**Background**

A builder of 2U rack and tower servers needs an 870 W hot-plug server power supply. Two modules share each server's load. Technicians change either one while the server runs, at the back of the rack and without tools. The supplier makes power electronics and presses its own sheet metal. Volume is 200,000 a year.

**Goals**

- Deliver 71 A at 12 V, plus 1.5 A on a 12 V standby line, from 100 to 240 V mains at no more than 12 A.
- Waste no more than 150 W at full load. Air enters at the connector end and leaves at the outer end, at most 20 K warmer.
- Ride through 10 ms without mains.
- A failed module must not pull down the shared 12 V.
- One thumb releases the module with 25 N or less, but not while its cord is plugged in. Latched, it withstands a pull of 100 N.

**Constraints**

- The bay takes a case 201 mm long, 77 wide and 80 high, with up to 0.3 mm play. The case must be bonded electrically to the bay's side and top.
- The bay's catch is on one side, 4 mm inside the case's outer face and 15 to 40 mm above its underside.
- The server's connector has six 30 A blades (three per pole) at 6.35 mm pitch, 24 signal contacts on a 2.54 mm grid and two guide pins. It mates 28 mm beyond the case and takes up to 150 N to part.
- Mains cords have C13 plugs with bodies 20 mm thick, pushed in with 60 N.
- Nothing stands more than 60 mm beyond the outer face. Mass is at most 1.6 kg.
- IEC 62368-1 applies.
- Factory cost is at most 55 dollars. The press shop allows one sheet gauge for the case and can't plate large parts after pressing.

**Design reasoning**

**What 870 W asks of the mains side**

With 150 W of loss the module takes 1,020 W, or 10.2 A at 100 V if the current follows the voltage. A plain rectifier and capacitor, at a power factor near 0.6, would draw 17 A and break the 12 A limit. So a boost stage shapes the current and holds a bulk capacitor at 390 V.

The capacitor is 560 µF. Between 390 and 320 V it gives ½ × 560 µF × (390² − 320²) = 13.9 J, about 15 ms at 916 W, which is 870 W delivered at 95% efficiency. A capacitor 20% low, at the trough of its ripple, still gives about 11 ms.

A resonant half bridge feeds a 16:1 transformer: 195 V / 16 = 12.2 V. Diodes on the output would lose 71 A × 0.5 V = 36 W, a quarter of the whole allowance, so MOSFETs rectify instead. More MOSFETs in series with the output keep a failed module off the shared bus.

**Where the air can pass**

Carrying off 150 W at a rise of 20 K takes 150 / (1.2 × 1005 × 20) = 6.2 l/s. A fan at the outer end is the obvious place, but a 60 mm fan leaves 17 mm of the 77 mm width, and the mains inlet's flange needs 22.5. Two 40 mm fans side by side are wider than the case. One 60 × 25 mm fan therefore sits at the inner end, above the connector. It moves 20 l/s in free air, which leaves a margin for back pressure.

A sill on the fan bracket reaches to the connector's back, so little air returns beneath the fan. The end panel has 84 square vents of 5 mm, about 2,080 mm², and 6.2 l/s leaves through them at 3 m/s.

The mains-side power devices stand on two extruded aluminium sinks along the far wall. Six fins, 1.6 mm thick, reach out above the devices. A film baffle closes most of the space over the boost choke and turns air into them.

**71 A over a few centimetres**

The main board is 1.6 mm FR4 with four layers of 3 oz copper. From the ORing switches to the blades, a tinned copper bridge of 14.8 × 1.2 mm carries about 55 A at 3.1 A/mm²; foil carries the rest. Two soft pads under the board pass heat from the rectifier, shunts and ORing switches to the steel floor.

**Live metal in an earthed case**

The sinks stay at the primary's potential, so the devices need only thin thermal pads. The price is insulation all round: a folded 0.5 mm polycarbonate liner covers most of the floor and both walls, and the baffle shields the sinks from the openings in the cover.

The case is 1.0 mm galvanised steel. Its six faces weigh about 0.6 kg; at 1.5 mm they would add 0.3 kg to an estimated 1.4 and break the mass limit. The base combines floor and far wall. The latch-side wall is separate: a one-piece trough would be cheaper to join, but latch and springs would have to be staked inside it, and the cables connected down a deep slot.

Phosphor bronze fingers bond the case to the bay. Four stand 1.5 mm out of the side and seven stand 2.1 mm out of the top, so 0.3 mm of play never frees them.

**A latch that the cord blocks**

A hinged lever with a separate spring would need a pivot and more pieces. One leaf of half-hard stainless strip, 1.2 mm thick, does both jobs. Two barbs stand 2.0 mm out of the wall, with ramps for entry and square rear faces 0.6 mm from the bay's catch. A pull acts outside the leaf's line and so presses the barbs outward.

From the rear peg to the thumb is 75 mm. At the neck's 11 mm all along, the stiffness would be 3EI/L³ = 2.2 N/mm. The leaf is 15 mm wide round the peg and again near the barbs, which brings it to about 2.4, so 5.2 mm of travel adds 12.5 N to a preload of about 6.5 N. A slot in the end panel stops the leaf there, with the barbs sunk about 2.5 mm.

The inlet stands beside the orange grip. A 20 mm plug stands 0.5 mm from the head of the grip's screw, so the barbs can sink only about 0.2 mm. They stay hooked.

**Pulling 150 N through a vented sheet**

The fixed D handle is glass-filled nylon with an opening of about 27 × 28 mm. A folding bail would save projection, but adds a hinge where the 60 mm limit doesn't require one. A hook-and-loop strap on the bar holds the cord.

The pull puts about 1.7 N·m into the panel between its lips. At the upper screw, the vents leave about 15 mm of sheet near the handle. Flat, that has some 2.4 mm³ of section modulus and would see 700 MPa. A rib 3 mm high under the handle raises this to about 12 mm³, or 145 MPa.

**Tools for 200,000 a year**

The volume pays for progressive dies for the five case pieces, latch leaf, top spring and bus bar. The side springs are blanked and then pressed. Pre-galvanised coil avoids plating afterwards. The dies draw and tap twelve collars, which give 2.1 mm of thread where plain sheet gives 1.0 and replace twelve bought nuts. All twelve take the same M3 × 5 screw.

Grip and handle are injection moulded, with draft and cored walls. Films and device pads are cut on steel-rule dies, which cost little. Sinks are sawn from one extrusion, then drilled and tapped. Fan, inlet, connector, wound parts, semiconductors and screws are bought.

**Closing the box in order**

1. Clinch the standoffs into the base; lay in liner and floor pads.
2. Solder the board with its sinks, control card, bus bar and connector; lower it in and screw it down.
3. Add the fan on its bracket, then the end panel with inlet, lamp, earth stud and handle. Connect the cables and drive the far wall's four screws.
4. Fit the latch-side wall with its leaf, grip and springs staked or screwed on.
5. Stick the baffle on the sinks, fit the cover, drive the last screws and wind on the strap.

**Against the brief**

- Output, standby and isolation of a failed module: to be tested.
- Input current: 10.2 A at 100 V if the loss target holds; to be tested.
- Loss: estimated at 130 W; to be tested, as is the air's rise. The air's direction is met.
- Ride-through: about 11 ms with a low new capacitor; to be tested, since the half bridge must hold 12 V down to 320 V. Ageing by a further tenth leaves about 9 ms, so the capacitor must grow or the bridge hold 12 V lower down.
- Release: about 19 N by calculation; to be tested. The 100 N hold is also to be tested.
- Cord interlock: met with 20 mm plugs, with about 1.4 mm of barb still hooked at full play. A slimmer plug would weaken it.
- Bay: met, 201 × 77 × 80 mm, with fingers and barbs proud on purpose, but only at nominal size: the tolerances must allow nothing above it. At the inner end the guard beside the connector stands 14.8 mm out and the fan's screw heads 4 mm, both short of the connector's face; the buyer has yet to confirm that the bay is clear there. The barbs lie within the catch's height. Bonding: fingers reach at full play; resistance to be tested.
- Connector: layout met; its face is 28.2 mm beyond the case, 0.2 more than the brief's 28, and must move in unless the buyer agrees.
- Projection: met, 52 mm to the rolled strap.
- Mass: estimated at 1.4 kg; to be weighed.
- Handle pull of 150 N and plug push of 60 N: to be tested, as 145 MPa is near the yield of soft galvanised steel. DX51D guarantees no yield, so the panel needs a grade that does, such as S250GD. The push's stress isn't worked out yet.
- IEC 62368-1: to be tested, once the clearances are worked out: live heads of device screws stand 2.7 mm from the control card.
- Cost: not costed; a priced parts list must be set against the 55 dollars. One gauge, pre-coated coil, tapped collars and a single case screw serve it.

Three more weak spots remain. The leaf's neck sees about 490 MPa against a yield of 760. Across the rear peg's countersunk hole, a leaf of 11 mm would keep only 5.1 to 6.8 mm of width and see some 900 MPa. So it is 15 mm wide there, and passes 0.65 mm above the lower side spring. That leaves 9.1 to 10.8 mm and about 600 MPa unless the staked peg shares the load. The hole's notch effect comes on top and must be worked out, and the latch needs a cycling test. The capacitor's live can stands 2.8 mm from the head of one board screw, and an oversize can reduces that. That one screw is therefore polyamide, which leaves 5.2 mm to the next earthed head; the board's hold under shock is to be tested. The handle's opening suits one finger better than two; for a pull of 150 N the D should be taller.

design.py (build123d, millimetres) builds the pieces and their assembly, and ends with product, the parts list, where each made piece names the folder of its shop programs. Its other words: bodies: what moves as one, the first standing still; joins: how the copies of a body hold; joints: a tree, each at 0 in the pose drawn; flexible: thin and springy; stops: copies that meet at the end of a range; cables: drawn only; order: each copy with the way it comes from, and how far; show: about six seconds of the product at work; set: formed after fitting; part_of: the larger machine; in_place: wound, tied or threaded where it sits; limbs: a latch, tab or flap that bends as part of its piece; yearly: how many are made in a year; spec: the ratings, loads, sizes and flows of such a product; tools: tool points with their payload. Part 1 of 2:

FILE: design.py
"""Hot-plug server power supply, 870 W: 100 to 240 V in, 12 V at 71 A out."""
from math import dist, radians, tan

from build123d import *


# Case: x runs from the fan end to the handle end, y from the latch side to the far side
LENGTH, WIDTH, HEIGHT = 201, 77, 80
T, CORNER, RELIEF = 1.0, 0.5, 1.5           # sheet, which is bent at an inside radius of T
MID = WIDTH / 2
SEAM_X, WALL_TOP, FLANGE_Z, GAP = 26, 66.8, 67.4, 0.3
STEP_X, STEP_Z, LOBE_Z = 189.2, 59.5, 62.6  # the wall steps down round the cover's lobe
TONGUE_W, TONGUE_PITCH, TONGUE_X, TONGUE_LAP, TONGUE_PLAY = 31.5, 43.5, 111.5, 5, 0.25
JOGGLE_ANGLE = 30
GUARD_X, GUARD_STEP, GUARD_HIGH, GUARD_LOW, GUARD_TAB = -14.8, -1.5, 21.4, 14.3, 9.5
BRACKET_END, BRACKET_LOW, BRACKET_TOP, BRACKET_JOGGLE = 37.5, 14.9, 77, 23.4
KEY_Z, KEY_W, KEY_OUT = 57, 10, 1.2         # flat tab at the bracket's corner
SILL_Z, SILL_GAP = 17.4, 9                  # the sill's root, and its gap for the strip's tie
SPARE_HOLE, LIP_X, LIP_W, LIP = (7.6, 72.5), 6.7, 7, 5
LANCE_X, LANCE_Z, SMALL_TAB, TAB_REACH = 31.8, 44.5, 3.5, 3.2
FOOT_X, FOOT_PITCH, FOOT_W, TOE_W = 40.3, 68.7, 6, 3.6
LAP_W, LAP_ROOT, LAP_RISE = 4, 5.4, 1.1     # tongues of the floor that lie on the wall's feet
PANEL_FLANGE, PANEL_LIP = 10.5, 7
END_X = LENGTH - 5                          # clear of the panel's bend
GUARD_SCREW = (12.1, 21.1)
FRONT_SCREWS = [(32, 23.1), (32, 73.6)]     # wall, cover
REAR_SCREWS = [(END_X, 9.5), (END_X, 51.8), (END_X, 67.2)]  # wall, wall, cover
CORNER_SCREW, CORNER_TAB = REAR_SCREWS[0], 6  # draws wall and panel onto a tab of the floor
WALL_SCREWS = [FRONT_SCREWS[0], *REAR_SCREWS[:2]]
COVER_SCREWS = [FRONT_SCREWS[1], REAR_SCREWS[2]]
CSK_D, CSK_HOLE, COLLAR_H, M3, M3_CLEAR, M4 = 6.4, 5, 1.1, 3, 3.4, 4
PEG_D, PEG_H, PEG_HOLE, PEG_HEAD = 4, 0.6, 4.2, 4.7

# Grounding springs
SPRING_T, FINGER_W = 0.25, 6.6
PAIR_Z, FINGER_PITCH = (12.6, 50.5), 11.7
WINDOW_X, WINDOW = 154.6, (15, 8.4)
ROOT_X, ROOT_PITCH, TAIL_X = 133, 9.5, 172.4
SPOON_X, SPOON_H, SPOON_R = 154.3, 2.5, 9.5
SPRING_PEGS = [(ROOT_X, -ROOT_PITCH / 2), (ROOT_X, ROOT_PITCH / 2), (TAIL_X, 0)]
TOP_FINGERS, TOP_PITCH, TOP_FINGER_W, BOW_X, BOW_HALF, BOW_R = 7, 9.2, 6, 168.7, 5, 4.5
TOP_WINDOW, TOP_ROOT_X, TOP_PEG_PITCH = (12, 7), 149, 23

# Latch
LATCH_Z, LEAF_T, LEAF_W, LEAF_NECK = 29.9, 1.2, 15, 11
LEAF_PEGS, LEAF_HUMP = (129.6, 145.5), (150, 156, 180)
SLOT_X, SLOT = 191.4, (11.5, 4.2)
BARB_L, BARB_OUT, BARB_LAND = 10, 2, 3
LEAF_TURN, TANG_Y, TANG_W, GRIP_SCREW_X = 207.2, 10, 10, 220.7
LATCH_ANGLE, LEAF_PRELOAD = 3.6, 2
LATCH_STOP = T + LEAF_T + (LENGTH - LEAF_HUMP[0]) * tan(radians(LATCH_ANGLE))
GRIP_X, GRIP_END, GRIP_H, GRIP_WALL = 208.7, 228, (14.4, 11), 1.6
GRIP_FACE, GRIP_NECK, GRIP_BACK, GRIP_SHOULDER, DISH_D, DISH_DEPTH = 2, 5, 11, 215, 8.4, 0.7

# End panel and what it carries
VENT, VENT_PITCH, VENT_ROWS = 5, 6, 12
VENT_FIELDS, RIB_VENTS = [(22, 6), (64, 3)], (19, 25, 31, 61, 67)  # middle and columns of each field; heights on the rib
INLET_AT, INLET_CUT, INLET_DEPTH = (23.5, 37), (20, 27.5), 17  # IEC 60320 C14; a fitted plug blocks the grip
INLET_PINS, LUG = [(-2, 7), (-2, -7), (2, 0)], 6  # live, neutral, earth; looking in with earth up, live is on the left
LAMP_AT, LAMP_D, STUD_AT = (13, 61), 4.5, (22, 64)
RIB_L, RIB_H = 66, 3
HANDLE_X = LENGTH + RIB_H
HANDLE_Y, HANDLE_Z, HANDLE_H, HANDLE_OUT, HANDLE_W, HANDLE_BAR, HANDLE_WALL = 47.5, 28, 41, 35.5, 8, 7, 2
HANDLE_SCREWS = [(HANDLE_Y, HANDLE_Z + side * (HANDLE_H - HANDLE_BAR) / 2) for side in (-1, 1)]
STRAP_W, STRAP_T, STRAP_TAIL = 16, 1.5, 12

# Fan 60: four holes of 4.3 on a square of 50
FAN, FAN_DEPTH, FAN_HOLES, FAN_Z, FAN_BORE, FAN_HUB = 60, 25, 50, 47, 57, 27
FAN_SCREWS = [(MID + a * FAN_HOLES / 2, FAN_Z + b * FAN_HOLES / 2) for a in (-1, 1) for b in (-1, 1)]

# Output connector: six blades at 6.35, 24 signal contacts on a grid of 2.54
PLUG_X, PLUG_BACK, PLUG_W, PLUG_LOW, PLUG_TOP, PLUG_EAR = -28.2, -8.7, 72, 3.5, 18.6, 4
FUNNEL_Z, PLUG_PIP_X = 12.7, -17.5
BLADE_Y = [33.5 + 6.35 * i for i in range(6)]
SIGNAL_Y, TAILS_X, GRID = 18.5, -8.7, 2.54

# Boards and what stands on them
BOARD_X, BOARD_END, BOARD_Y, BOARD_NOSE, BOARD_Z, BOARD_T = -14, 196, (5, 73), 71, 5, 1.6
DECK = BOARD_Z + BOARD_T
PLUG_POSTS = [(1.5, MID - 31), (1.5, MID + 31)]
GROUND_POST, BARE_POSTS, EARTH_POSTS = (54.5, 67.5), [(110, 42.5), (113.8, 10)], [(191, 10.5), (191, 68.5)]
BOARD_POSTS = [GROUND_POST, *BARE_POSTS, *EARTH_POSTS]
CAN_POST = BARE_POSTS[1]                    # beside the capacitor's live can, so its screw is polyamide
GAP_PADS, GAP_PAD = [(47, 44.5), (17.5, 53.5)], (16, 35, 4.5)  # under the rectifier, and under shunts and ORing switches
LINER_T, LINER_Y, LINER_X, LINER_TOP = 0.5, (4.2, 73.8), (40, 180), 74.5
SINK_Y, SINK_SPINE, SINK_FOOT, SINK_H, SINK_REACH, FIN_T, FIN_PITCH, FINS = 72, 7, 6, 68.5, 24, 1.6, 6.4, 6
BAFFLE_X, BAFFLE_Y, BAFFLE_DROP, BAFFLE_TONGUE = (116, 186), (10, 45), 23, 90
FOAM_AT, FOAM = (112, 63.5), (40, 15, 5)    # squeezed by a third between the cover and both sinks
PAD_T, DEVICE_T, DEVICE_HOLE, SHOULDER = 0.5, 5, 20, 4.3
DEVICE_Y = SINK_Y - SINK_SPINE - PAD_T
PIN_Y = DEVICE_Y - DEVICE_T / 2
PFC_SINK, PFC_FEET, PFC_DEVICES = (112, 177.5), (117, 172), (162, 137.5, 120.5)  # bridge, switch, diode
LLC_SINK, LLC_FEET, LLC_DEVICES = (74, 110), (78.5, 105.5), (83, 101)  # high and low switch
SINK_SCREWS, FOOT_THREAD = [(x, SINK_Y - SINK_FOOT / 2) for x in PFC_FEET + LLC_FEET], 9.5
TRANSFORMER_AT, AUX_AT, BULK_AT, BOOST_AT = (55.5, 45), (58.5, 16), (97.8, 23), (128, 24)  # the capacitor's can is live, and keeps clear of the earthed screws
FILTER_AT = [(161, 21.5), (161.5, 47)]      # the second lies along the air's way; both are out of reach from the vents
HEADER_AT, CARD, CARD_HOLES_Y = (102.5, 51.5), (42, 27), 4
BAR_AT, BAR_SPAN, BAR_H, BAR_T, BAR_LEG, BAR_PITCH = (2.3, 56.6), 8.4, 4, 1.2, 2, 3.2
BAR_W = 4 * BAR_PITCH + BAR_LEG
LIVE_AT, NEUTRAL_AT, FAN_PLUG_AT, LAMP_PLUG_AT = (181.5, 48.3), (173.5, 34), (36, 8.5), (41.5, 8.5)
CLIP_X, LEAD_Y = (75, 160), 7               # the lamp's lead runs along the liner

# Leads about each part's middle: x, y and the hole in the board
TO247 = [(x, 0, 1.6) for x in (-5.45, 0, 5.45)]
BRIDGE_LEADS = [(x, 0, 1.4) for x in (-12.5, -2.5, 5, 12.5)]
TRANSFORMER_LEADS = [(14, 9, 1.6), (14, -3, 1.6)] + [(-14, -13 + 5.2 * i, 2.4) for i in range(6)]
AUX_LEADS = [(9.5, y, 1.1) for y in (-8, -3, 3.5, 8)] + [(-9.5, y, 1.1) for y in (-5, 2)]
BULK_LEADS = [(-5, 0, 2), (5, 0, 2)]
BOOST_LEADS = [(6.5, 13, 1.8), (-6.5, 13, 1.8)]
FILTER_LEADS = [(5, -10, 1.6), (-5, -10, 1.6), (-5, 10, 1.6), (5, 10, 1.6)]
HEADER_LEADS = [((i - 6.5) * GRID, 0, 1) for i in range(15) if i not in (2, 3)]  # two are left out, for creepage
BAR_LEADS = [(side * BAR_SPAN / 2, i * BAR_PITCH, 2.5) for side in (-1, 1) for i in range(-2, 3)]
SOLDERED = {
    "D1": ((PFC_DEVICES[0], PIN_Y), BRIDGE_LEADS), "Q1": ((PFC_DEVICES[1], PIN_Y), TO247), "D2": ((PFC_DEVICES[2], PIN_Y), TO247),
    "Q2": ((LLC_DEVICES[0], PIN_Y), TO247), "Q3": ((LLC_DEVICES[1], PIN_Y), TO247),
    "L1": (FILTER_AT[0], FILTER_LEADS), "L2": (FILTER_AT[1], [(-y, x, hole) for x, y, hole in FILTER_LEADS]),
    "L3": (BOOST_AT, BOOST_LEADS), "C1": (BULK_AT, BULK_LEADS), "T1": (TRANSFORMER_AT, TRANSFORMER_LEADS), "T2": (AUX_AT, AUX_LEADS),
    "J4": (HEADER_AT, HEADER_LEADS), "W1": (BAR_AT, BAR_LEADS),
}

SIDE = Plane((0, 0, 0), x_dir=(1, 0, 0), z_dir=(0, -1, 0))  # the latch side: x and z, seen from outside
CENTRE = SIDE.offset(-MID)
MIN = (Align.CENTER, Align.CENTER, Align.MIN)
MAX = (Align.CENTER, Align.CENTER, Align.MAX)


# Sheet metal features

def block(xs, ys, zs, mode=Mode.ADD):
    """A box between limits in x, y and z."""
    with Locations((sum(xs) / 2, sum(ys) / 2, sum(zs) / 2)):
        Box(*(abs(b - a) for a, b in (xs, ys, zs)), mode=mode)


def bent(plane, path, span, t=T, radii=None):
    """A strip of sheet along a centre line in a plane, over a span of that plane's normal."""
    points = [Vector(point) for point in path]
    with BuildSketch(plane.offset(span[0])) as section:
        with BuildLine():
            here = points[0]
            for corner, after, radius in zip(points[1:], points[2:], radii or [1.5 * t] * len(path)):
                into, out = (corner - here).normalized(), (after - corner).normalized()
                setback = radius * tan(radians(into.get_angle(out) / 2))
                straight = Line(here, corner - into * setback)
                here = TangentArc(straight @ 1, corner + out * setback, tangent=into) @ 1
            Line(here, points[-1])
        trace(line_width=t)
    extrude(section.sketch, span[1] - span[0], dir=plane.z_dir)


def grid(middle, pitch, across, up):
    return [(middle[0] + (i - (across - 1) / 2) * pitch, middle[1] + (j - (up - 1) / 2) * pitch) for i in range(across) for j in range(up)]


def about(middle, width):
    return middle - width / 2, middle + width / 2


def joggle(x, width, root, start, tip, depth=T):
    """A tongue of the latch side that runs from z = root to z = tip, and steps inward at z = start."""
    run = depth / tan(radians(JOGGLE_ANGLE)) * (1 if tip > root else -1)
    bent(Plane.YZ, [(T / 2, root), (T / 2, start), (T / 2 + depth, start + run), (T / 2 + depth, tip)], about(x, width))


def inward_tab(x, width, z, way, reach):
    """A tab of the latch side whose bend begins at z, turned inward above (1) or below (-1) it."""
    bent(Plane.YZ, [(T / 2, z - way * T), (T / 2, z + way * 1.5 * T), (reach, z + way * 1.5 * T)], about(x, width))


def countersinks(points):
    with Locations(SIDE), Locations(*points):
        CounterSinkHole(CSK_HOLE / 2, CSK_D / 2, T, counter_sink_angle=90)


def collars(points, behind=T):
    """Drawn and tapped M3 collars in a sheet that lies behind the latch side."""
    with Locations(SIDE.offset(-behind)), Locations(*points):
        Cylinder((M3 + T) / 2, T + COLLAR_H, align=MAX)
        Hole(M3 / 2, T + COLLAR_H)


def dimples(plane, points, staked):
    """Half-sheared pegs: a pit outside, a peg inside that is spread over a spring."""
    with Locations(plane), Locations(*points):
        Hole(PEG_D / 2, PEG_H)
        with Locations((0, 0, -T)):
            Cylinder(PEG_D / 2, SPRING_T if staked else PEG_H, align=MAX)
        if staked:
            with Locations((0, 0, -T - SPRING_T)):
                Cylinder(PEG_HEAD / 2, (PEG_H - SPRING_T) * (PEG_D / PEG_HEAD) ** 2, align=MAX)


def wall_outline(foot):
    """A long wall from z = foot upward, notched for its two tongues."""
    with BuildSketch() as wall:
        Polygon((SEAM_X + GAP, foot), (LENGTH, foot), (LENGTH, STEP_Z), (STEP_X, STEP_Z), (STEP_X, WALL_TOP), (SEAM_X + GAP, WALL_TOP), align=None)
        with Locations((TONGUE_X, WALL_TOP)), GridLocations(2 * TONGUE_PITCH, 0, 2, 1):
            RectangleRounded(TONGUE_W + 2 * RELIEF, 5.2, CORNER, mode=Mode.SUBTRACT)
        fillet(wall.vertices().group_by(Axis.Y)[-1], 1.5 * CORNER)
    return wall.sketch


def wall_tongues():
    for side in (-1, 1):
        joggle(TONGUE_X + side * TONGUE_PITCH, TONGUE_W, WALL_TOP - 3, WALL_TOP - 1.7, FLANGE_Z + TONGUE_LAP, T + TONGUE_PLAY)


def guard():
    """The low ledge beside the connector, with the tab that takes the bracket's screw."""
    bent(Plane.YZ, [(3 * T, T / 2), (T / 2, T / 2), (T / 2, 3 * T)], (GUARD_X, SEAM_X))
    with BuildSketch(SIDE) as ledge:
        Polygon((GUARD_X, 2 * T), (SEAM_X, 2 * T), (SEAM_X, GUARD_LOW), (GUARD_STEP, GUARD_LOW), (GUARD_STEP, GUARD_HIGH), (GUARD_X, GUARD_HIGH), align=None)
        fillet(ledge.vertices().group_by(Axis.Y)[-1], 1.5 * CORNER)
        with Locations((GUARD_SCREW[0], GUARD_LOW)):
            RectangleRounded(GUARD_TAB + 2 * RELIEF, 2.8, CORNER, mode=Mode.SUBTRACT)
    extrude(ledge.sketch, -T)
    joggle(GUARD_SCREW[0], GUARD_TAB, GUARD_LOW - 2, GUARD_LOW - 0.5, GUARD_SCREW[1] + 4.5)
    collars([GUARD_SCREW])


FEET = [FOOT_X + i * FOOT_PITCH for i in range(3)]
TOE_OFFSET = FOOT_W / 2 + 1.2 + TOE_W / 2
PANEL_TAB_X = END_X - 0.6


# Case

def make_base():
    with BuildPart() as far_side:
        guard()
        bent(Plane.YZ, [(3 * T, T / 2), (T / 2, T / 2), (T / 2, 3 * T)], (SEAM_X, LENGTH))
        block((SEAM_X, SEAM_X + GAP), (0, T), (2 * T, GUARD_LOW))
        extrude(SIDE * wall_outline(2 * T), -T)
        wall_tongues()
        countersinks(WALL_SCREWS)
    with BuildPart() as base:
        with BuildSketch():
            edge = SEAM_X + RELIEF
            Polygon((GUARD_X, 2 * T), (SEAM_X, 2 * T), (SEAM_X, 3 * T), (edge, 3 * T), (edge, T), (LENGTH, T), (LENGTH, WIDTH - 2 * T), (GUARD_X, WIDTH - 2 * T), align=None)
            with Locations(*[(x, 0) for x in FEET]):
                RectangleRounded(FOOT_W + 2 * GAP, 2 * (LAP_ROOT + T), CORNER, mode=Mode.SUBTRACT)
                with Locations((TOE_OFFSET, T)):
                    Rectangle(TOE_W, 2 * T)
            with Locations((LENGTH, 0)):
                RectangleRounded(2 * PANEL_FLANGE, 8 * T, CORNER, mode=Mode.SUBTRACT)
            with Locations(*PLUG_POSTS, *BOARD_POSTS):
                Circle(2.1, mode=Mode.SUBTRACT)  # for clinched M3 standoffs
        extrude(amount=T)
        crest = LAP_ROOT - LAP_RISE / tan(radians(JOGGLE_ANGLE))
        for x in FEET:
            bent(Plane.YZ, [(LAP_ROOT + 2 * T, T / 2), (LAP_ROOT, T / 2), (crest, T / 2 + LAP_RISE), (2 * T, T / 2 + LAP_RISE)], about(x, LAP_W))
        guard()
        bent(Plane.YZ, [(5 * T, T / 2), (2.5 * T, T / 2), (2.5 * T, CORNER_SCREW[1] + 4.5)], about(END_X, CORNER_TAB))
        collars([CORNER_SCREW], 2 * T)
        add(far_side.part.mirror(CENTRE))
    return base.part


def make_side_wall(staked=True):
    with BuildPart() as wall:
        with BuildSketch(SIDE):
            add(wall_outline(0))
            with Locations(*[(x, 0) for x in FEET]):
                RectangleRounded(FOOT_W + 2.2, 4.6, CORNER, mode=Mode.SUBTRACT)
                with Locations((TOE_OFFSET - 0.5, 0)):
                    Rectangle(TOE_W + 1.4, 2 * T, mode=Mode.SUBTRACT)
            with Locations(*[(WINDOW_X, z) for z in PAIR_Z]), GridLocations(0, FINGER_PITCH, 1, 2):
                RectangleRounded(*WINDOW, 0.8, mode=Mode.SUBTRACT)
            with Locations((SLOT_X, LATCH_Z)), GridLocations(0, LEAF_W, 1, 2):
                RectangleRounded(*SLOT, CORNER, mode=Mode.SUBTRACT)
            with Locations((LENGTH, LATCH_Z)):
                Rectangle(2 * T, LEAF_W + SLOT[1], mode=Mode.SUBTRACT)
            with Locations((LANCE_X, LANCE_Z - 2.1)):
                RectangleRounded(SMALL_TAB + 2.4, 5.2, CORNER, mode=Mode.SUBTRACT)
        extrude(amount=-T)
        wall_tongues()
        for x in FEET:
            inward_tab(x, FOOT_W, 2 * T, -1, TAB_REACH)
        inward_tab(LANCE_X, SMALL_TAB, LANCE_Z, -1, TAB_REACH)
        inward_tab(PANEL_TAB_X, SMALL_TAB, STEP_Z, 1, TAB_REACH)
        countersinks(WALL_SCREWS)
        dimples(SIDE, [(x, z + dz) for z in PAIR_Z for x, dz in SPRING_PEGS], staked)
        with Locations(SIDE), Locations(*[(x, LATCH_Z) for x in LEAF_PEGS]):
            Hole(PEG_D / 2, PEG_H)
            with Locations((0, 0, -T)):
                Cylinder(PEG_D / 2, 0.3 * LEAF_T if staked else PEG_H, align=MAX)
            if staked:  # spread into the leaf's countersinks
                with Locations((0, 0, -T - 0.3 * LEAF_T)):
                    Cone(PEG_HEAD / 2, PEG_HOLE / 2, (PEG_HEAD - PEG_HOLE) / 2, align=MAX)
    return wall.part


def make_cover(staked=True):
    with BuildPart() as flange:
        top = HEIGHT - T / 2
        bent(Plane.YZ, [(3 * T, top), (T / 2, top), (T / 2, HEIGHT - 3 * T)], (SEAM_X, LENGTH))
        with BuildSketch(SIDE) as skirt:
            lobe = STEP_X + T
            Polygon((SEAM_X, FLANGE_Z), (lobe, FLANGE_Z), (lobe, LOBE_Z), (LENGTH, LOBE_Z), (LENGTH, HEIGHT - 2 * T), (SEAM_X, HEIGHT - 2 * T), align=None)
            fillet(skirt.vertices().filter_by_position(Axis.Y, 0, FLANGE_Z), T)
            with Locations((TONGUE_X, FLANGE_Z)):
                RectangleRounded(TONGUE_W + 2 * RELIEF, 6, CORNER, mode=Mode.SUBTRACT)
        extrude(amount=-T)
        joggle(TONGUE_X, TONGUE_W, FLANGE_Z + 4, FLANGE_Z + 1.8, WALL_TOP - TONGUE_LAP, T + TONGUE_PLAY)
        countersinks(COVER_SCREWS)
    with BuildPart() as cover:
        roof = Plane((0, MID, HEIGHT))
        with BuildSketch(roof):
            Rectangle(LENGTH, WIDTH - 6 * T, align=(Align.MIN, Align.CENTER))
            RectangleRounded(SEAM_X - RELIEF, WIDTH - T, CORNER, align=(Align.MIN, Align.CENTER))
            with Locations((BOW_X, 0)), GridLocations(0, TOP_PITCH, 1, TOP_FINGERS):
                RectangleRounded(*TOP_WINDOW, CORNER, mode=Mode.SUBTRACT)
        extrude(amount=-T)
        add([flange.part, flange.part.mirror(CENTRE)])
        dimples(roof, [(TOP_ROOT_X, i * TOP_PEG_PITCH) for i in (-1, 0, 1)], staked)
    return cover.part

def make_fan_bracket():
    with BuildPart() as half:
        run = T / tan(radians(JOGGLE_ANGLE))
        bent(Plane.XY, [(BRACKET_END, 1.5 * T), (BRACKET_JOGGLE + run, 1.5 * T), (BRACKET_JOGGLE, T / 2), (T / 2, T / 2), (T / 2, MID)], (BRACKET_LOW, BRACKET_TOP))
        block((0, 2.5 * T), (0, 4.5 * T), about(KEY_Z, KEY_W + 2.4), Mode.SUBTRACT)
        block((-KEY_OUT, 3 * T), (0, T), about(KEY_Z, KEY_W))
        block((0, T), (3.3 * T, 4.5 * T), (KEY_Z, BRACKET_TOP), Mode.SUBTRACT)  # slit above the tab
        block(about(GUARD_SCREW[0], GUARD_TAB + 2 * RELIEF), (0, T), (0, BRACKET_LOW + T), Mode.SUBTRACT)
        inward_tab(LIP_X, LIP_W, BRACKET_TOP, 1, LIP)
        block(about(LANCE_X, SMALL_TAB + 0.6), (0, 2 * T), (LANCE_Z - 2 * T - GAP, LANCE_Z + GAP), Mode.SUBTRACT)
        countersinks([GUARD_SCREW])
        with Locations(SIDE), Locations(SPARE_HOLE):
            CounterSinkHole(1.6, 2.1, T, counter_sink_angle=90)
        collars(FRONT_SCREWS)
        sill = BRACKET_LOW + T / 2
        block((0, T), (3 * T, MID), (0, SILL_Z), Mode.SUBTRACT)
        bent(SIDE, [(T / 2, SILL_Z + T), (T / 2, sill), (PLUG_BACK + 2 * GAP, sill)], (SILL_GAP / 2 - MID, -4 * T))
    with BuildPart() as bracket:
        add([half.part, half.part.mirror(CENTRE)])
        roof = BRACKET_TOP + 1.5 * T
        bent(SIDE, [(T / 2, BRACKET_TOP - T), (T / 2, roof), (LIP, roof)], about(-MID, WIDTH - 2 * (LIP + RELIEF)))
        with BuildSketch(Plane.YZ):
            with Locations(*[at for at in grid((MID, FAN_Z), VENT_PITCH, 9, 9) if dist(at, (MID, FAN_Z)) < FAN_BORE / 2]):
                RectangleRounded(VENT, VENT, CORNER)
            with Locations(*FAN_SCREWS):
                Circle(2.6)
        extrude(amount=T, mode=Mode.SUBTRACT)
    return bracket.part


def make_end_panel(ribbed=True):
    face = LENGTH - T / 2
    with BuildPart() as flange:
        for span in ((4 * T, LATCH_Z - LEAF_W / 2 - 4), (LATCH_Z + LEAF_W / 2 + 4, HEIGHT - 4 * T)):
            bent(Plane.XY, [(LENGTH - PANEL_FLANGE, 1.5 * T), (face, 1.5 * T), (face, 4 * T)], span)
        collars(REAR_SCREWS[1:])
    with BuildPart() as far_flange:
        add(flange.part)
        collars([CORNER_SCREW])
    with BuildPart() as panel:
        add([flange.part, far_flange.part.mirror(CENTRE)])
        with Locations(SIDE), Locations(CORNER_SCREW):
            Hole(M3_CLEAR / 2, 2 * T)
        for edge, inner in ((1.5 * T, 4 * T), (HEIGHT - 1.5 * T, HEIGHT - 4 * T)):
            bent(SIDE, [(LENGTH - PANEL_LIP, edge), (face, edge), (face, inner)], about(-MID, WIDTH - 8 * T))
        block((LENGTH - T, LENGTH), (3 * T, WIDTH - 3 * T), (3 * T, HEIGHT - 3 * T))
        block(about(PANEL_TAB_X, SMALL_TAB + 0.6), (T, 2 * T), (STEP_Z - GAP, STEP_Z + 2 * T + GAP), Mode.SUBTRACT)
        if ribbed:  # the rib takes the handle's pull and the plug's push to the lips
            for top, mode in ((HANDLE_X, Mode.ADD), (HANDLE_X - T, Mode.SUBTRACT)):
                with BuildSketch(Plane.YZ.offset(top)), Locations((HANDLE_Y, HEIGHT / 2)):
                    RectangleRounded(HANDLE_W, RIB_L, T)
                extrude(amount=-RIB_H, taper=-45, mode=mode)
        taken = [(INLET_AT, 13, 17), (STUD_AT, 5, 5), (LAMP_AT, 3, 3), ((0, LATCH_Z), 9, 12)]
        cells = [cell for y, columns in VENT_FIELDS for cell in grid((y, HEIGHT / 2), VENT_PITCH, columns, VENT_ROWS)] + [(HANDLE_Y, z) for z in RIB_VENTS]
        with BuildSketch(Plane.YZ.offset(HANDLE_X)):
            with Locations(*[(y, z) for y, z in cells if all(abs(y - at[0]) > w or abs(z - at[1]) > h for at, w, h in taken)]):
                RectangleRounded(VENT, VENT, CORNER)
            with Locations(INLET_AT):
                RectangleRounded(*INLET_CUT, CORNER)
            with Locations((0, LATCH_Z)):
                RectangleRounded(2 * LATCH_STOP, LEAF_W + 1.4, CORNER)
            for at, d in ((STUD_AT, M4), (LAMP_AT, LAMP_D)):
                with Locations(at):
                    Circle(d / 2)
            with Locations(*HANDLE_SCREWS):
                Circle(M3_CLEAR / 2)
        extrude(amount=-RIB_H - T, mode=Mode.SUBTRACT)
    return panel.part


# Latch and springs

def make_latch_leaf():
    """Lies about z = 0. The hump is bent further than it sits, and presses the leaf on the wall."""
    y, (root, crest, land) = T + LEAF_T / 2, LEAF_HUMP
    start, end, tang = LEAF_PEGS[0] - 5, GRIP_SCREW_X + 3.5, TANG_Y + LEAF_T / 2
    with BuildPart() as leaf:
        bent(Plane.XY, [(start, y), (root, y), (crest, y + 0.8), (land, y), (LEAF_TURN, y), (LEAF_TURN, tang), (end, tang)], about(0, LEAF_W), LEAF_T)
        with BuildSketch(SIDE):
            Polygon((root - 1, LEAF_W / 2), (root + 3, LEAF_NECK / 2), (land - 13, LEAF_NECK / 2), (land - 4, LEAF_W / 2), align=None)  # full width round the pegs
            with Locations((SLOT_X, LEAF_W / 2)):
                RectangleRounded(BARB_L + 3, LEAF_W - LEAF_NECK + GAP, CORNER)
            mirror(about=Plane.XZ)
        extrude(amount=-3 * T, mode=Mode.SUBTRACT)
        for side in (-1, 1):
            bent(Plane.YZ, [(y, side * LEAF_NECK / 3), (y, side * LEAF_W / 2), (-BARB_OUT, side * LEAF_W / 2)], about(SLOT_X, BARB_L), LEAF_T)
            block((LENGTH, end), (TANG_Y - 2.5, 2 * GRIP_BACK), (side * TANG_W / 2, side * LEAF_W), Mode.SUBTRACT)
        with BuildSketch():  # the barbs' ramps
            toe, heel = about(SLOT_X, BARB_L)
            Polygon((toe, 0), (toe, -BARB_OUT), (heel - BARB_LAND, -BARB_OUT), align=None)
        extrude(amount=LEAF_W, both=True, mode=Mode.SUBTRACT)
        with Locations(Plane((0, T + LEAF_T, 0), x_dir=(1, 0, 0), z_dir=(0, 1, 0))), Locations(*[(x, 0) for x in LEAF_PEGS]):
            CounterSinkHole(PEG_HOLE / 2, PEG_HOLE / 2 + 0.7 * LEAF_T, LEAF_T, counter_sink_angle=90)
        with Locations(SIDE.offset(-TANG_Y)), Locations((GRIP_SCREW_X, 0)):
            Hole(1.2, LEAF_T)
    return leaf.part


def grip_form(inset=0):
    """The grip's outside, or its hollow at an inset of one wall."""
    with BuildPart() as form:
        for y, height, draft in ((GRIP_BACK, GRIP_H[0], 0), (GRIP_FACE + inset, GRIP_H[1] + 0.4 * inset, 0.5)):
            with BuildSketch(SIDE.offset(-y)), Locations(((GRIP_X + GRIP_END) / 2, 0)):
                RectangleRounded(GRIP_END - GRIP_X - 2 * (inset + draft), height - 2 * inset, 2.4 - inset)
        loft(ruled=True)
        with BuildSketch():
            neck, shoulder = GRIP_NECK + inset, GRIP_SHOULDER + inset / 2
            Polygon((LENGTH, 0), (shoulder + GRIP_FACE + inset, 0), (shoulder - GRIP_NECK + GRIP_FACE, neck), (LENGTH, neck), align=None)
        extrude(amount=GRIP_H[0], both=True, mode=Mode.SUBTRACT)
        fillet(form.edges().filter_by_position(Axis.Y, 0, GRIP_NECK + inset + 0.1), 0.5 if inset else 1)
    return form.part


def make_grip():
    with BuildPart() as grip:
        add(grip_form())
        add(grip_form(GRIP_WALL), mode=Mode.SUBTRACT)
        with Locations(SIDE.offset(-TANG_Y)), Locations((GRIP_SCREW_X, 0)):  # screw boss
            Cone(2.2, 2.35, TANG_Y - GRIP_FACE - 1.2, align=MIN)
            Cylinder(0.85, 6.2, align=MIN, mode=Mode.SUBTRACT)
        with BuildSketch(SIDE.offset(-TANG_Y)):  # notch that keys the leaf's tang
            with Locations((GRIP_X, 0)):
                Rectangle(4 * GRIP_WALL, TANG_W + 0.4)
        extrude(amount=TANG_Y - GRIP_BACK, taper=-1, mode=Mode.SUBTRACT)
        dish = (DISH_D ** 2 / 4 + DISH_DEPTH ** 2) / (2 * DISH_DEPTH)
        with Locations((GRIP_SCREW_X, GRIP_FACE + DISH_DEPTH - dish, 0)):
            Sphere(dish, mode=Mode.SUBTRACT)
    return grip.part


def spring_outline(extra=0):
    """Two fingers and the spine between them, from a root with two holes to a tail with one."""
    root, tip = about(ROOT_X, 8)[1], WINDOW_X + WINDOW[0] / 2 + 2
    with BuildSketch() as outline:
        with Locations((ROOT_X, 0)):
            Rectangle(8, FINGER_PITCH + FINGER_W)
        with Locations((root, 0)):
            Rectangle(TAIL_X - root, 2.6, align=(Align.MIN, Align.CENTER))
            with GridLocations(0, FINGER_PITCH, 1, 2):
                Rectangle(tip - root + extra, FINGER_W, align=(Align.MIN, Align.CENTER))
        with Locations((TAIL_X, 0)):
            Rectangle(8, 8)
        fillet(outline.vertices(), CORNER)
        with Locations(*SPRING_PEGS):
            Circle(PEG_HOLE / 2, mode=Mode.SUBTRACT)
    return outline.sketch


def spring_form(sunk, width):
    """All that lies behind a side spring's face, or behind its back if sunk by a thickness."""
    with BuildPart() as spoon:
        with Locations((0, 0, -sunk)):
            Box(3 * SPOON_R, width, 2 * SPOON_R, align=MAX)
        with Locations((0, 0, SPOON_H - SPOON_R)):
            Sphere(SPOON_R - sunk, rotation=(90, 0, -90))
        Box(3 * SPOON_R, width, SPOON_R, mode=Mode.INTERSECT)
        fillet([edge for edge in spoon.edges().filter_by(GeomType.CIRCLE) if abs(edge.center().Y) < width / 2 - 0.1], 1 + sunk)
    with BuildPart() as form:
        block((ROOT_X - 10, TAIL_X + 10), about(0, 3 * FINGER_PITCH), (-SPOON_R / 2, -sunk))
        with Locations((SPOON_X, 0)), GridLocations(0, FINGER_PITCH, 1, 2):
            add(spoon.part)
    return form.part


def make_side_spring():
    """Its face lies on z = 0, and the spoons rise from it."""
    with BuildPart() as spring:
        add(spring_form(0, FINGER_W + 1))
        add(spring_form(SPRING_T, FINGER_W + 1), mode=Mode.SUBTRACT)
        extrude(spring_outline(), 2 * SPOON_H, both=True, mode=Mode.INTERSECT)
    return spring.part


def make_top_spring():
    """Its face lies on z = 0, and the bows rise from it."""
    z, root = -SPRING_T / 2, about(TOP_ROOT_X, 8)
    with BuildPart() as spring:
        with BuildSketch():
            with Locations((TOP_ROOT_X, 0)):
                Rectangle(8, (TOP_FINGERS - 1) * TOP_PITCH + TOP_FINGER_W)
                with GridLocations(0, TOP_PEG_PITCH, 1, 3):
                    Circle(PEG_HOLE / 2, mode=Mode.SUBTRACT)
        extrude(amount=-SPRING_T)
        path = [(root[1], z), (BOW_X - BOW_HALF, z), (BOW_X, z + BOW_HALF), (BOW_X + BOW_HALF, z), (BOW_X + BOW_HALF + 3.5, z)]
        for i in range(TOP_FINGERS):
            bent(SIDE, path, about((i - TOP_FINGERS // 2) * TOP_PITCH, TOP_FINGER_W), SPRING_T, [1, BOW_R, 1])
    return spring.part


# Handle

def handle_form(inset=0):
    """The D of the handle in x and z, or the channel in its back at an inset of one wall."""
    with BuildSketch() as form:
        with Locations((HANDLE_X, 0)):
            RectangleRounded(2 * (HANDLE_OUT - inset), HANDLE_H - 2 * inset, 12 - inset)
            RectangleRounded(2 * (HANDLE_OUT - HANDLE_BAR + inset), HANDLE_H - 2 * (HANDLE_BAR - inset), 12 - HANDLE_BAR + inset, mode=Mode.SUBTRACT)
        split(bisect_by=Plane.YZ.offset(HANDLE_X + (11.5 if inset else -1)))
    return SIDE.offset(-HANDLE_W / 2) * form.sketch


def handle_envelope():
    with BuildPart() as envelope:
        extrude(handle_form(), HANDLE_W, dir=SIDE.z_dir, taper=1)
        fillet(envelope.faces().sort_by(Axis.Y)[0].edges().filter_by_position(Axis.X, HANDLE_X, HANDLE_X + HANDLE_OUT + 1), 1.5)
        split(bisect_by=Plane.YZ.offset(HANDLE_X))
    return envelope.part


def make_handle():
    with BuildPart() as handle:
        add(handle_envelope())
        extrude(handle_form(HANDLE_WALL), HANDLE_W - HANDLE_WALL, dir=SIDE.z_dir, taper=1, mode=Mode.SUBTRACT)
        fillet(handle.faces().filter_by(Axis.Y).sort_by(Axis.Y)[1].edges(), 0.8)
        with Locations(Plane.YZ.offset(HANDLE_X)), Locations(*[(0, z - HANDLE_Z) for _, z in HANDLE_SCREWS]):
            Cone(1.2, 1.1, 9.5, align=MIN, mode=Mode.SUBTRACT)
    return handle.part


def make_strap():
    """Hook-and-loop tape, wound once round the handle, with the rest rolled up beside it."""
    with BuildPart() as strap:
        with BuildSketch():
            RectangleRounded(HANDLE_BAR + 2 * STRAP_T, HANDLE_W + 2 * STRAP_T, STRAP_T)
            with Locations((HANDLE_BAR / 2, 0)):
                RectangleRounded(STRAP_TAIL + STRAP_T, HANDLE_W, 3.5, align=(Align.MIN, Align.CENTER))
                with Locations((STRAP_T, 0)):
                    RectangleRounded(STRAP_TAIL - STRAP_T, HANDLE_W - 2 * STRAP_T, 2, align=(Align.MIN, Align.CENTER), mode=Mode.SUBTRACT)
            Rectangle(HANDLE_BAR, HANDLE_W, mode=Mode.SUBTRACT)
        extrude(amount=STRAP_W / 2, both=True)
    return strap.part


# Inside

def make_liner():
    near, far, z, film = LINER_Y[0] + LINER_T / 2, LINER_Y[1] - LINER_T / 2, T + LINER_T / 2, (T, T + LINER_T)
    with BuildPart() as liner:
        bent(Plane.YZ, [(near, LINER_TOP), (near, z), (far, z), (far, LINER_TOP)], LINER_X, LINER_T, [1.75, 1.75])
        block((10, LINER_X[0]), (near + 2.5, far - 2.5), film)
        block((LINER_X[1], LENGTH - PANEL_LIP - GAP), (EARTH_POSTS[0][1] + 3.5, EARTH_POSTS[1][1] - 3.5), film)
        with Locations(GROUND_POST, *BARE_POSTS):
            Cylinder(2.4, 4 * T, mode=Mode.SUBTRACT)
        with Locations(*GAP_PADS):
            Box(GAP_PAD[0] + 2 * GAP, GAP_PAD[1] + 2 * GAP, 4 * T, mode=Mode.SUBTRACT)
    return liner.part


def make_baffle():
    """Lies on the sinks, which are live, and shields them from the cover's windows. Its flap turns the air into their fins."""
    (front, rear), (near, far), z, film = BAFFLE_X, BAFFLE_Y, LINER_T / 2, (0, LINER_T)
    with BuildPart() as baffle:
        bent(SIDE, [(front, -BAFFLE_DROP), (front, z), (front + 3, z)], (-far, -near), LINER_T, [1.25])
        block((front + 3, rear), (near, LINER_Y[1]), film)
        block((BAFFLE_TONGUE, rear), (SINK_Y - SINK_REACH, LINER_Y[1]), film)
    return baffle.part


def sink_section():
    """In y and z: a thick spine for the devices, its foot set back from their pads, and fins that reach over the board."""
    back, face, neck, tip = SINK_Y, SINK_Y - SINK_SPINE, SINK_Y - 3, SINK_Y - SINK_REACH
    low = SINK_H - (FINS - 1) * FIN_PITCH - FIN_T
    corners = []
    for z in [low + i * FIN_PITCH for i in range(FINS)]:
        corners += [(neck, z), (tip, z), (tip, z + FIN_T), (neck, z + FIN_T)]
    return [(back, SINK_H), (back, 0), (back - SINK_FOOT, 0), (back - SINK_FOOT, 3), (face, 5), (face, low), *corners[1:-1]]


def heat_sink(span, feet, devices):
    with BuildPart() as sink:
        with BuildSketch(Plane.YZ.offset(span[0])) as section:
            Polygon(*sink_section(), align=None)
            fillet(section.vertices(), CORNER)
        extrude(amount=span[1] - span[0], dir=(1, 0, 0))
        with Locations(SIDE.offset(SINK_SPINE - SINK_Y)), Locations(*[(x, DEVICE_HOLE) for x in devices]):
            Hole(M3 / 2, SINK_SPINE)
        with Locations(*[(x, SINK_Y - SINK_FOOT / 2) for x in feet]):
            Cylinder(M3 / 2, FOOT_THREAD, align=MIN, mode=Mode.SUBTRACT)
            Cylinder(1.25, FOOT_THREAD + 1.5, align=MIN, mode=Mode.SUBTRACT)
    return sink.part


def thermal_pad(span, devices):
    with BuildPart() as pad:
        block(span, (DEVICE_Y, DEVICE_Y + PAD_T), (0.5, DEVICE_HOLE + 11))
        with Locations(SIDE.offset(-DEVICE_Y)), Locations(*[(x, DEVICE_HOLE) for x in devices]):
            Hole(M3_CLEAR / 2, PAD_T)
    return pad.part


def make_pfc_sink():
    return heat_sink(PFC_SINK, PFC_FEET, PFC_DEVICES)


def make_llc_sink():
    return heat_sink(LLC_SINK, LLC_FEET, LLC_DEVICES)


def make_pfc_pad():
    return thermal_pad(PFC_SINK, PFC_DEVICES)


def make_llc_pad():
    return thermal_pad(LLC_SINK, LLC_DEVICES)


def board_outline():
    """Wider at the nose, where the connector is screwed on."""
    near, far = ([(BOARD_X, nose), (6, nose), (8, edge), (BOARD_END, edge)] for nose, edge in zip(about(MID, BOARD_NOSE), BOARD_Y))
    return near + far[::-1]


def make_main_board():
    with BuildPart() as board:  # without vias and the holes of small parts and of the connector's tails
        with BuildSketch():
            Polygon(*board_outline(), align=None)
            with Locations(*PLUG_POSTS, *BOARD_POSTS, *SINK_SCREWS):
                Circle(1.6, mode=Mode.SUBTRACT)
            with Locations(LIVE_AT, NEUTRAL_AT):
                Circle(1.1, mode=Mode.SUBTRACT)
            for hole in {lead[2] for _, leads in SOLDERED.values() for lead in leads}:
                with Locations(*[(x + u, y + v) for (x, y), leads in SOLDERED.values() for u, v, d in leads if d == hole]):
                    Circle(hole / 2, mode=Mode.SUBTRACT)
        extrude(amount=BOARD_T)
    return board.part


def make_control_card():
    with BuildPart() as card:
        Box(*CARD, BOARD_T, align=(Align.CENTER, Align.MIN, Align.MIN))
        with Locations(*[(x, CARD_HOLES_Y, BOARD_T) for x, _, _ in HEADER_LEADS]):
            Hole(HEADER_LEADS[0][2] / 2)
    return card.part


def make_bus_bar():
    """A bridge from the ORing switches to the blades: 18 mm2 of copper, on five legs at each end."""
    (left, right), top = about(0, BAR_SPAN), BAR_H - BAR_T / 2
    with BuildPart() as bar:
        bent(SIDE, [(left, 0), (left, top), (right, top), (right, 0)], about(0, BAR_W), BAR_T)
        with Locations(*[(x, y) for x, y, _ in BAR_LEADS]):
            Box(BAR_T, BAR_LEG, BOARD_T + 1, align=MAX)
    return bar.part


# Bought parts; those on the board stand on z = 0

def leads(places, top=1, length=BOARD_T + 1):
    for x, y, hole in places:
        with Locations((x, y, top)):
            Cylinder(hole / 2 - 0.15, top + length, align=MAX)


def power_device(width, height, under_hole, places):
    low = DEVICE_HOLE - under_hole
    with BuildPart() as device:
        block(about(0, width), about(0, DEVICE_T), (low, low + height))
        with Locations(SIDE.offset(DEVICE_T / 2)), Locations((0, DEVICE_HOLE)):
            Hole(1.75)
        leads(places, low)
        for x, _, _ in places:  # the leads' shoulders
            block(about(x, 2.4), about(0, 0.6), (low - SHOULDER, low))
    return device.part


def make_bridge():  # GBJ
    return power_device(30, 20, 11, BRIDGE_LEADS)


def make_to247():
    return power_device(16, 21, 14.8, TO247)

def toroid(across, wide, bore, places):
    """A wound ring that stands on a base, its hole along the air's way."""
    with BuildPart() as choke:
        with Locations((0, 0, across / 2 + 1)):
            Cylinder(across / 2, wide, rotation=(0, 90, 0))
            Cylinder(bore / 2, wide, rotation=(0, 90, 0), mode=Mode.SUBTRACT)
        fillet(choke.edges().filter_by(GeomType.CIRCLE), 4)
        Box(wide, 0.85 * across, 2, align=MIN)
        leads(places)
    return choke.part


def make_filter_choke():
    return toroid(30, 15, 10, FILTER_LEADS)


def make_boost_choke():
    return toroid(36, 22, 10, BOOST_LEADS)


def make_transformer():
    """An upright PQI35/23 core on a base plate. Its foil secondaries end in the six thick leads."""
    with BuildPart() as part:
        Box(34, 35, 3, align=MIN)
        with Locations((0, 0, 14.5)):
            Box(26, 35, 23)
            Cylinder(15.5, 13)
        leads(TRANSFORMER_LEADS)
    return part.part


def make_aux_transformer():
    """A bobbin's base, the ferrite frame, and the taped winding that stands out of it."""
    with BuildPart() as part:
        Box(24, 20, 3, align=MIN)
        with Locations((0, 0, 9.5)):
            Box(19, 20, 10)
            Cylinder(7.5, 13, rotation=(0, 90, 0))
        leads(AUX_LEADS)
    return part.part


def make_bulk_capacitor():
    with BuildPart() as can:
        Cylinder(15, 50, align=MIN)
        fillet(can.edges().filter_by(GeomType.CIRCLE), 1)
        leads(BULK_LEADS, length=4)
    return can.part


def make_header():
    with BuildPart() as header:
        block((HEADER_LEADS[0][0] - GRID / 2, HEADER_LEADS[-1][0] + GRID / 2), about(0, GRID), (0, GRID))
        leads(HEADER_LEADS, CARD_HOLES_Y + 0.5)
        with Locations(SIDE), Locations(*[(x, CARD_HOLES_Y) for x, _, _ in HEADER_LEADS]):
            Cylinder(0.3, GRID / 2 + BOARD_T + 1, align=MAX)
    return header.part


def make_output_connector():
    face, axis = Plane.YZ.offset(PLUG_X), (PLUG_LOW + PLUG_TOP) / 2
    with BuildPart() as plug:
        block((PLUG_X, PLUG_BACK), about(MID, PLUG_W), (PLUG_LOW, PLUG_TOP))
        block((BOARD_X - GAP, PLUG_BACK), (0, WIDTH), (0, DECK), Mode.SUBTRACT)
        block((PLUG_BACK, TAILS_X + 2 * GRID), about(MID, PLUG_W), (DECK, DECK + PLUG_EAR))  # over the solder tails
        for x, y in PLUG_POSTS:  # ears
            block((PLUG_BACK, x + 4), about(y, 10), (DECK, DECK + PLUG_EAR))
            with Locations((x, y, DECK + PLUG_EAR)):
                Hole(M3_CLEAR / 2, PLUG_EAR)
        with Locations(CENTRE), Locations((PLUG_PIP_X, axis)), GridLocations(0, 6, 1, 2):
            Cylinder(1, PLUG_W + 0.8)
        with BuildSketch(face):  # mouths of the blades and of the signal contacts
            with Locations(*[(y, axis) for y in BLADE_Y]):
                Rectangle(5, 11)
                Rectangle(1.6, 8, mode=Mode.SUBTRACT)
            with Locations(*grid((SIGNAL_Y, axis), GRID, 6, 4)):
                Rectangle(1.1, 1.1)
        extrude(amount=9, dir=(1, 0, 0), mode=Mode.SUBTRACT)
        for side in (-1, 1):  # guide funnels, notched through to the sides
            with Locations(Location((PLUG_X, MID + side * (PLUG_W / 2 - 3.5), FUNNEL_Z), (0, -90, 0))):
                CounterSinkHole(1.9, 2.9, 9, counter_sink_angle=70)
            block((PLUG_X, PLUG_X + 1), about(MID + side * PLUG_W / 2, 7), about(FUNNEL_Z, 1.3), Mode.SUBTRACT)
    return plug.part


def make_fan_frame():
    with BuildPart() as frame:
        with BuildSketch():
            RectangleRounded(FAN, FAN, 4)
            Circle(FAN_BORE / 2, mode=Mode.SUBTRACT)
            with GridLocations(FAN_HOLES, FAN_HOLES, 2, 2):
                Circle(2.15, mode=Mode.SUBTRACT)
        extrude(amount=FAN_DEPTH)
        with BuildSketch(Plane.XY.offset(FAN_DEPTH)):
            Circle(FAN_HUB / 2)
            Rectangle(FAN - 1, 2.5)
            Rectangle(2.5, FAN - 1)
        extrude(amount=-3)
        with Locations((0, 0, FAN_DEPTH)):
            Cylinder(4, FAN_DEPTH - 8, align=MAX)
    return frame.part


def make_fan_rotor():
    with BuildPart() as blade:
        with BuildSketch(Plane.YZ.offset(FAN_HUB / 2 - 3)), Locations((0, FAN_DEPTH / 2 - 0.5)):
            Rectangle(19, 1.2, rotation=55)
        extrude(amount=FAN / 2)
        Cylinder(FAN_BORE / 2 - 0.8, 2 * FAN_DEPTH, mode=Mode.INTERSECT)
    with BuildPart() as rotor:
        with Locations((0, 0, 2)):
            Cylinder(FAN_HUB / 2, FAN_DEPTH - 5.5, align=MIN)
        with PolarLocations(0, 7):
            add(blade.part)
        with Locations((0, 0, 7.9)):
            Cylinder(4.05, FAN_DEPTH, align=MIN, mode=Mode.SUBTRACT)
    return rotor.part


def make_inlet():  # IEC 60320 C14, the panel's face at z = 0
    with BuildPart() as inlet:
        Box(INLET_CUT[0] + 2.5, INLET_CUT[1] + 3, 2.5, align=MIN)
        with BuildSketch():
            RectangleRounded(INLET_CUT[0] - 0.2, INLET_CUT[1] - 0.2, CORNER)
        extrude(amount=-INLET_DEPTH)
        with BuildSketch(Plane.YZ):  # snap barbs behind the panel
            edge = INLET_CUT[1] / 2
            Polygon((edge - 1, -T), (edge + 0.4, -T), (edge - 0.1, -6), (edge - 1, -6), align=None)
            mirror(about=Plane.YZ)
        extrude(amount=4, both=True)
        with BuildSketch(Plane.XY.offset(2.5)) as recess:
            Rectangle(16.3, 24.25)
            chamfer(recess.vertices().group_by(Axis.X)[-1], 4.5)
        extrude(amount=-INLET_DEPTH - 1, mode=Mode.SUBTRACT)
        for (x, y), length in zip(INLET_PINS, (12, 12, 15)):
            block(about(x, 4), about(y, 2), (-INLET_DEPTH, 1.5 - INLET_DEPTH + length))
            block(about(x, 4.8), about(y, 0.8), (-INLET_DEPTH - LUG, -INLET_DEPTH))
    return inlet.part


def make_lamp():
    """Goes in from behind, so that its lead and plug needn't pass the hole."""
    with BuildPart() as lamp:
        Cylinder(1.5, 4, align=MIN)
        fillet(lamp.edges().sort_by(Axis.Z)[-1], 1.2)
        Cone(LAMP_D / 2 + 0.3, LAMP_D / 2 - 0.2, 2, align=MIN)
        Cylinder(LAMP_D / 2 - 0.05, 10, align=MAX)
        with Locations((0, 0, -T)):
            Cylinder(3, 1, align=MAX)
    return lamp.part


def make_case_screw():
    """M3 x 5, with an undercut 90 degree head and a cross recess."""
    with BuildPart() as screw:
        with BuildSketch(SIDE):
            Polygon((0, 0), (3, 0), (3, -0.2), (2.4, -0.8), (1.5, -0.8), (1.5, -4.7), (1.2, -5), (0, -5), align=None)
        revolve()
        with BuildSketch(SIDE):
            Polygon((-1.7, 0), (1.7, 0), (0.4, -1.8), (-0.4, -1.8), align=None)
        wing = extrude(amount=0.4, both=True, mode=Mode.SUBTRACT)
        add(wing, rotation=(0, 0, 90), mode=Mode.SUBTRACT)
    return screw.part


def pan_screw(d, length, head_d, head_h, point):
    with BuildPart() as screw:
        Cylinder(head_d / 2, head_h, align=MIN)
        fillet(screw.edges().sort_by(Axis.Z)[-1], 0.55 * head_h)
        with BuildSketch(SIDE):
            Polygon((0, 0), (d / 2, 0), (d / 2, point - length), (max(d / 2 - point, d / 10), -length), (0, -length), align=None)
        revolve()
    return screw.part


def ring(outside, bore, height):
    with BuildPart() as part:
        Cylinder(outside / 2, height, align=MIN)
        if bore:
            Hole(bore / 2)
    return part.part


def soft_pad(size):
    with BuildPart() as pad:  # as sold, before it is squeezed
        Box(*size, align=MIN)
    return pad.part


def make_lead_clip():
    with BuildPart() as clip:
        block(about(0, 10), (LINER_Y[0] + LINER_T - LEAD_Y, -1.2), about(0, 8))
        Cylinder(2, 4, rotation=(0, 90, 0))
        Cylinder(1.1, 4, rotation=(0, 90, 0), mode=Mode.SUBTRACT)
        block(about(0, 4), (-1.2, 0.2), (0, 2), Mode.SUBTRACT)
    return clip.part


def make_nut():
    with BuildPart() as nut:
        with BuildSketch():
            RegularPolygon(3.5, 6, major_radius=False)
            Circle(M4 / 2, mode=Mode.SUBTRACT)
        extrude(amount=3.2)
    return nut.part


def make_earth_lug():
    with BuildPart() as lug:
        Cylinder(4, 0.8, align=MIN)
        block((0, 7), about(0, 3.4), (0, 0.8))
        block((7, 12), about(0, 3.4), (0, 3.4))
        Hole(2.15)
    return lug.part


def at(place, z=DECK):
    return Location((*place, z))


def on_panel(place, depth=0, inward=False):
    """On the end panel's face, or at a depth behind it, with z outward or inward."""
    return Plane((LENGTH - depth, *place), x_dir=(0, 1, 0), z_dir=(-1 if inward else 1, 0, 0)).location


def on_side(x, z, y=0):
    return Location((x, y, z), (-90 if y == WIDTH else 90, 0, 0))


if __name__ == "__main__":
    side_spring, to247, filter_choke, case_screw = make_side_spring(), make_to247(), make_filter_choke(), make_case_screw()
    long_screw, short_screw = pan_screw(3, 10, 5.6, 2.4, 0.35), pan_screw(3, 6, 5.6, 2.4, 0.35)
    fan_screw, handle_screw = pan_screw(4.8, 13, 9.1, 4, 3.8), pan_screw(2.9, 9.5, 5.5, 2.4, 2.3)
    standoff, gap_pad, lead_clip = ring(4.2, M3, BOARD_Z), soft_pad(GAP_PAD), make_lead_clip()
    fan = Plane((T, MID, FAN_Z), x_dir=(0, 1, 0), z_dir=(1, 0, 0)).location
    assembly = Compound(children=[
        Location() * make_base(),  # Base-1
        Location() * make_side_wall(),  # Side wall-1
        Location() * make_cover(),  # Cover-1
        Location() * make_fan_bracket(),  # Fan bracket-1
        Location() * make_end_panel(),  # End panel-1
        *[on_side(x, z, y) * Rot(Z=25) * case_screw for y in (WIDTH, 0) for x, z in (GUARD_SCREW, *WALL_SCREWS, *COVER_SCREWS)],  # Case screw
        Location((0, 0, LATCH_Z)) * make_latch_leaf(),  # Latch leaf-1
        Location((0, 0, LATCH_Z)) * make_grip(),  # Grip-1
        Location((GRIP_SCREW_X, TANG_Y + LEAF_T, LATCH_Z), (-90, 0, 0)) * pan_screw(2.2, 6.5, 4.2, 1.8, 1.8),  # Grip screw-1
        *[on_side(0, z, T) * side_spring for z in PAIR_Z],  # Side spring
        Location((0, MID, HEIGHT - T)) * make_top_spring(),  # Top spring-1
        Location((0, HANDLE_Y, HANDLE_Z)) * make_handle(),  # Handle-1
        *[on_panel(place, T - RIB_H, True) * handle_screw for place in HANDLE_SCREWS],  # Handle screw
        Location((HANDLE_X + HANDLE_OUT - HANDLE_BAR / 2, HANDLE_Y, HANDLE_Z)) * make_strap(),  # Cord strap-1
        on_panel(INLET_AT) * make_inlet(),  # Inlet-1
        on_panel(LAMP_AT) * make_lamp(),  # Lamp-1
        on_panel(STUD_AT, 0, True) * ring(M4, 0, 8),  # Earth stud-1
        on_panel(STUD_AT, T, True) * ring(8, 4.3, 0.5),  # Toothed washer-1
        on_panel(STUD_AT, T + 0.5, True) * make_earth_lug(),  # Earth lug-1
        on_panel(STUD_AT, T + 1.3, True) * make_nut(),  # Earth nut-1
        fan * make_fan_frame(),  # Fan frame-1
        fan * make_fan_rotor(),  # Fan rotor-1
        *[Location((0, y, z), (0, -90, 0)) * fan_screw for y, z in FAN_SCREWS],  # Fan screw
        *[at(place, 0) * standoff for place in PLUG_POSTS + BOARD_POSTS],  # Standoff
        Location() * make_liner(),  # Liner-1
        *[Location((x, LEAD_Y, LAMP_AT[1])) * lead_clip for x in CLIP_X],  # Lead clip
        at((0, 0), DECK + SINK_H) * make_baffle(),  # Baffle-1
        at(FOAM_AT, HEIGHT - T - FOAM[2]) * soft_pad(FOAM),  # Foam pad-1
        *[at(place, T) * gap_pad for place in GAP_PADS],  # Rectifier thermal pad
        Location((0, 0, BOARD_Z)) * make_main_board(),  # Main board-1
        *[at(place) * short_screw for place in BOARD_POSTS if place != CAN_POST],  # Board screw
        at(CAN_POST) * short_screw,  # Polyamide screw-1
        Location() * make_output_connector(),  # Output connector-1
        at(BAR_AT) * make_bus_bar(),  # Bus bar-1
        *[at(place, DECK + PLUG_EAR) * long_screw for place in PLUG_POSTS],  # Connector screw
        at((0, 0)) * make_pfc_sink(),  # PFC sink-1
        at((0, 0)) * make_llc_sink(),  # LLC sink-1
        at((0, 0)) * make_pfc_pad(),  # PFC thermal pad-1
        at((0, 0)) * make_llc_pad(),  # LLC thermal pad-1
        *[at(place, BOARD_Z) * Rot(X=180) * long_screw for place in SINK_SCREWS],  # Sink screw
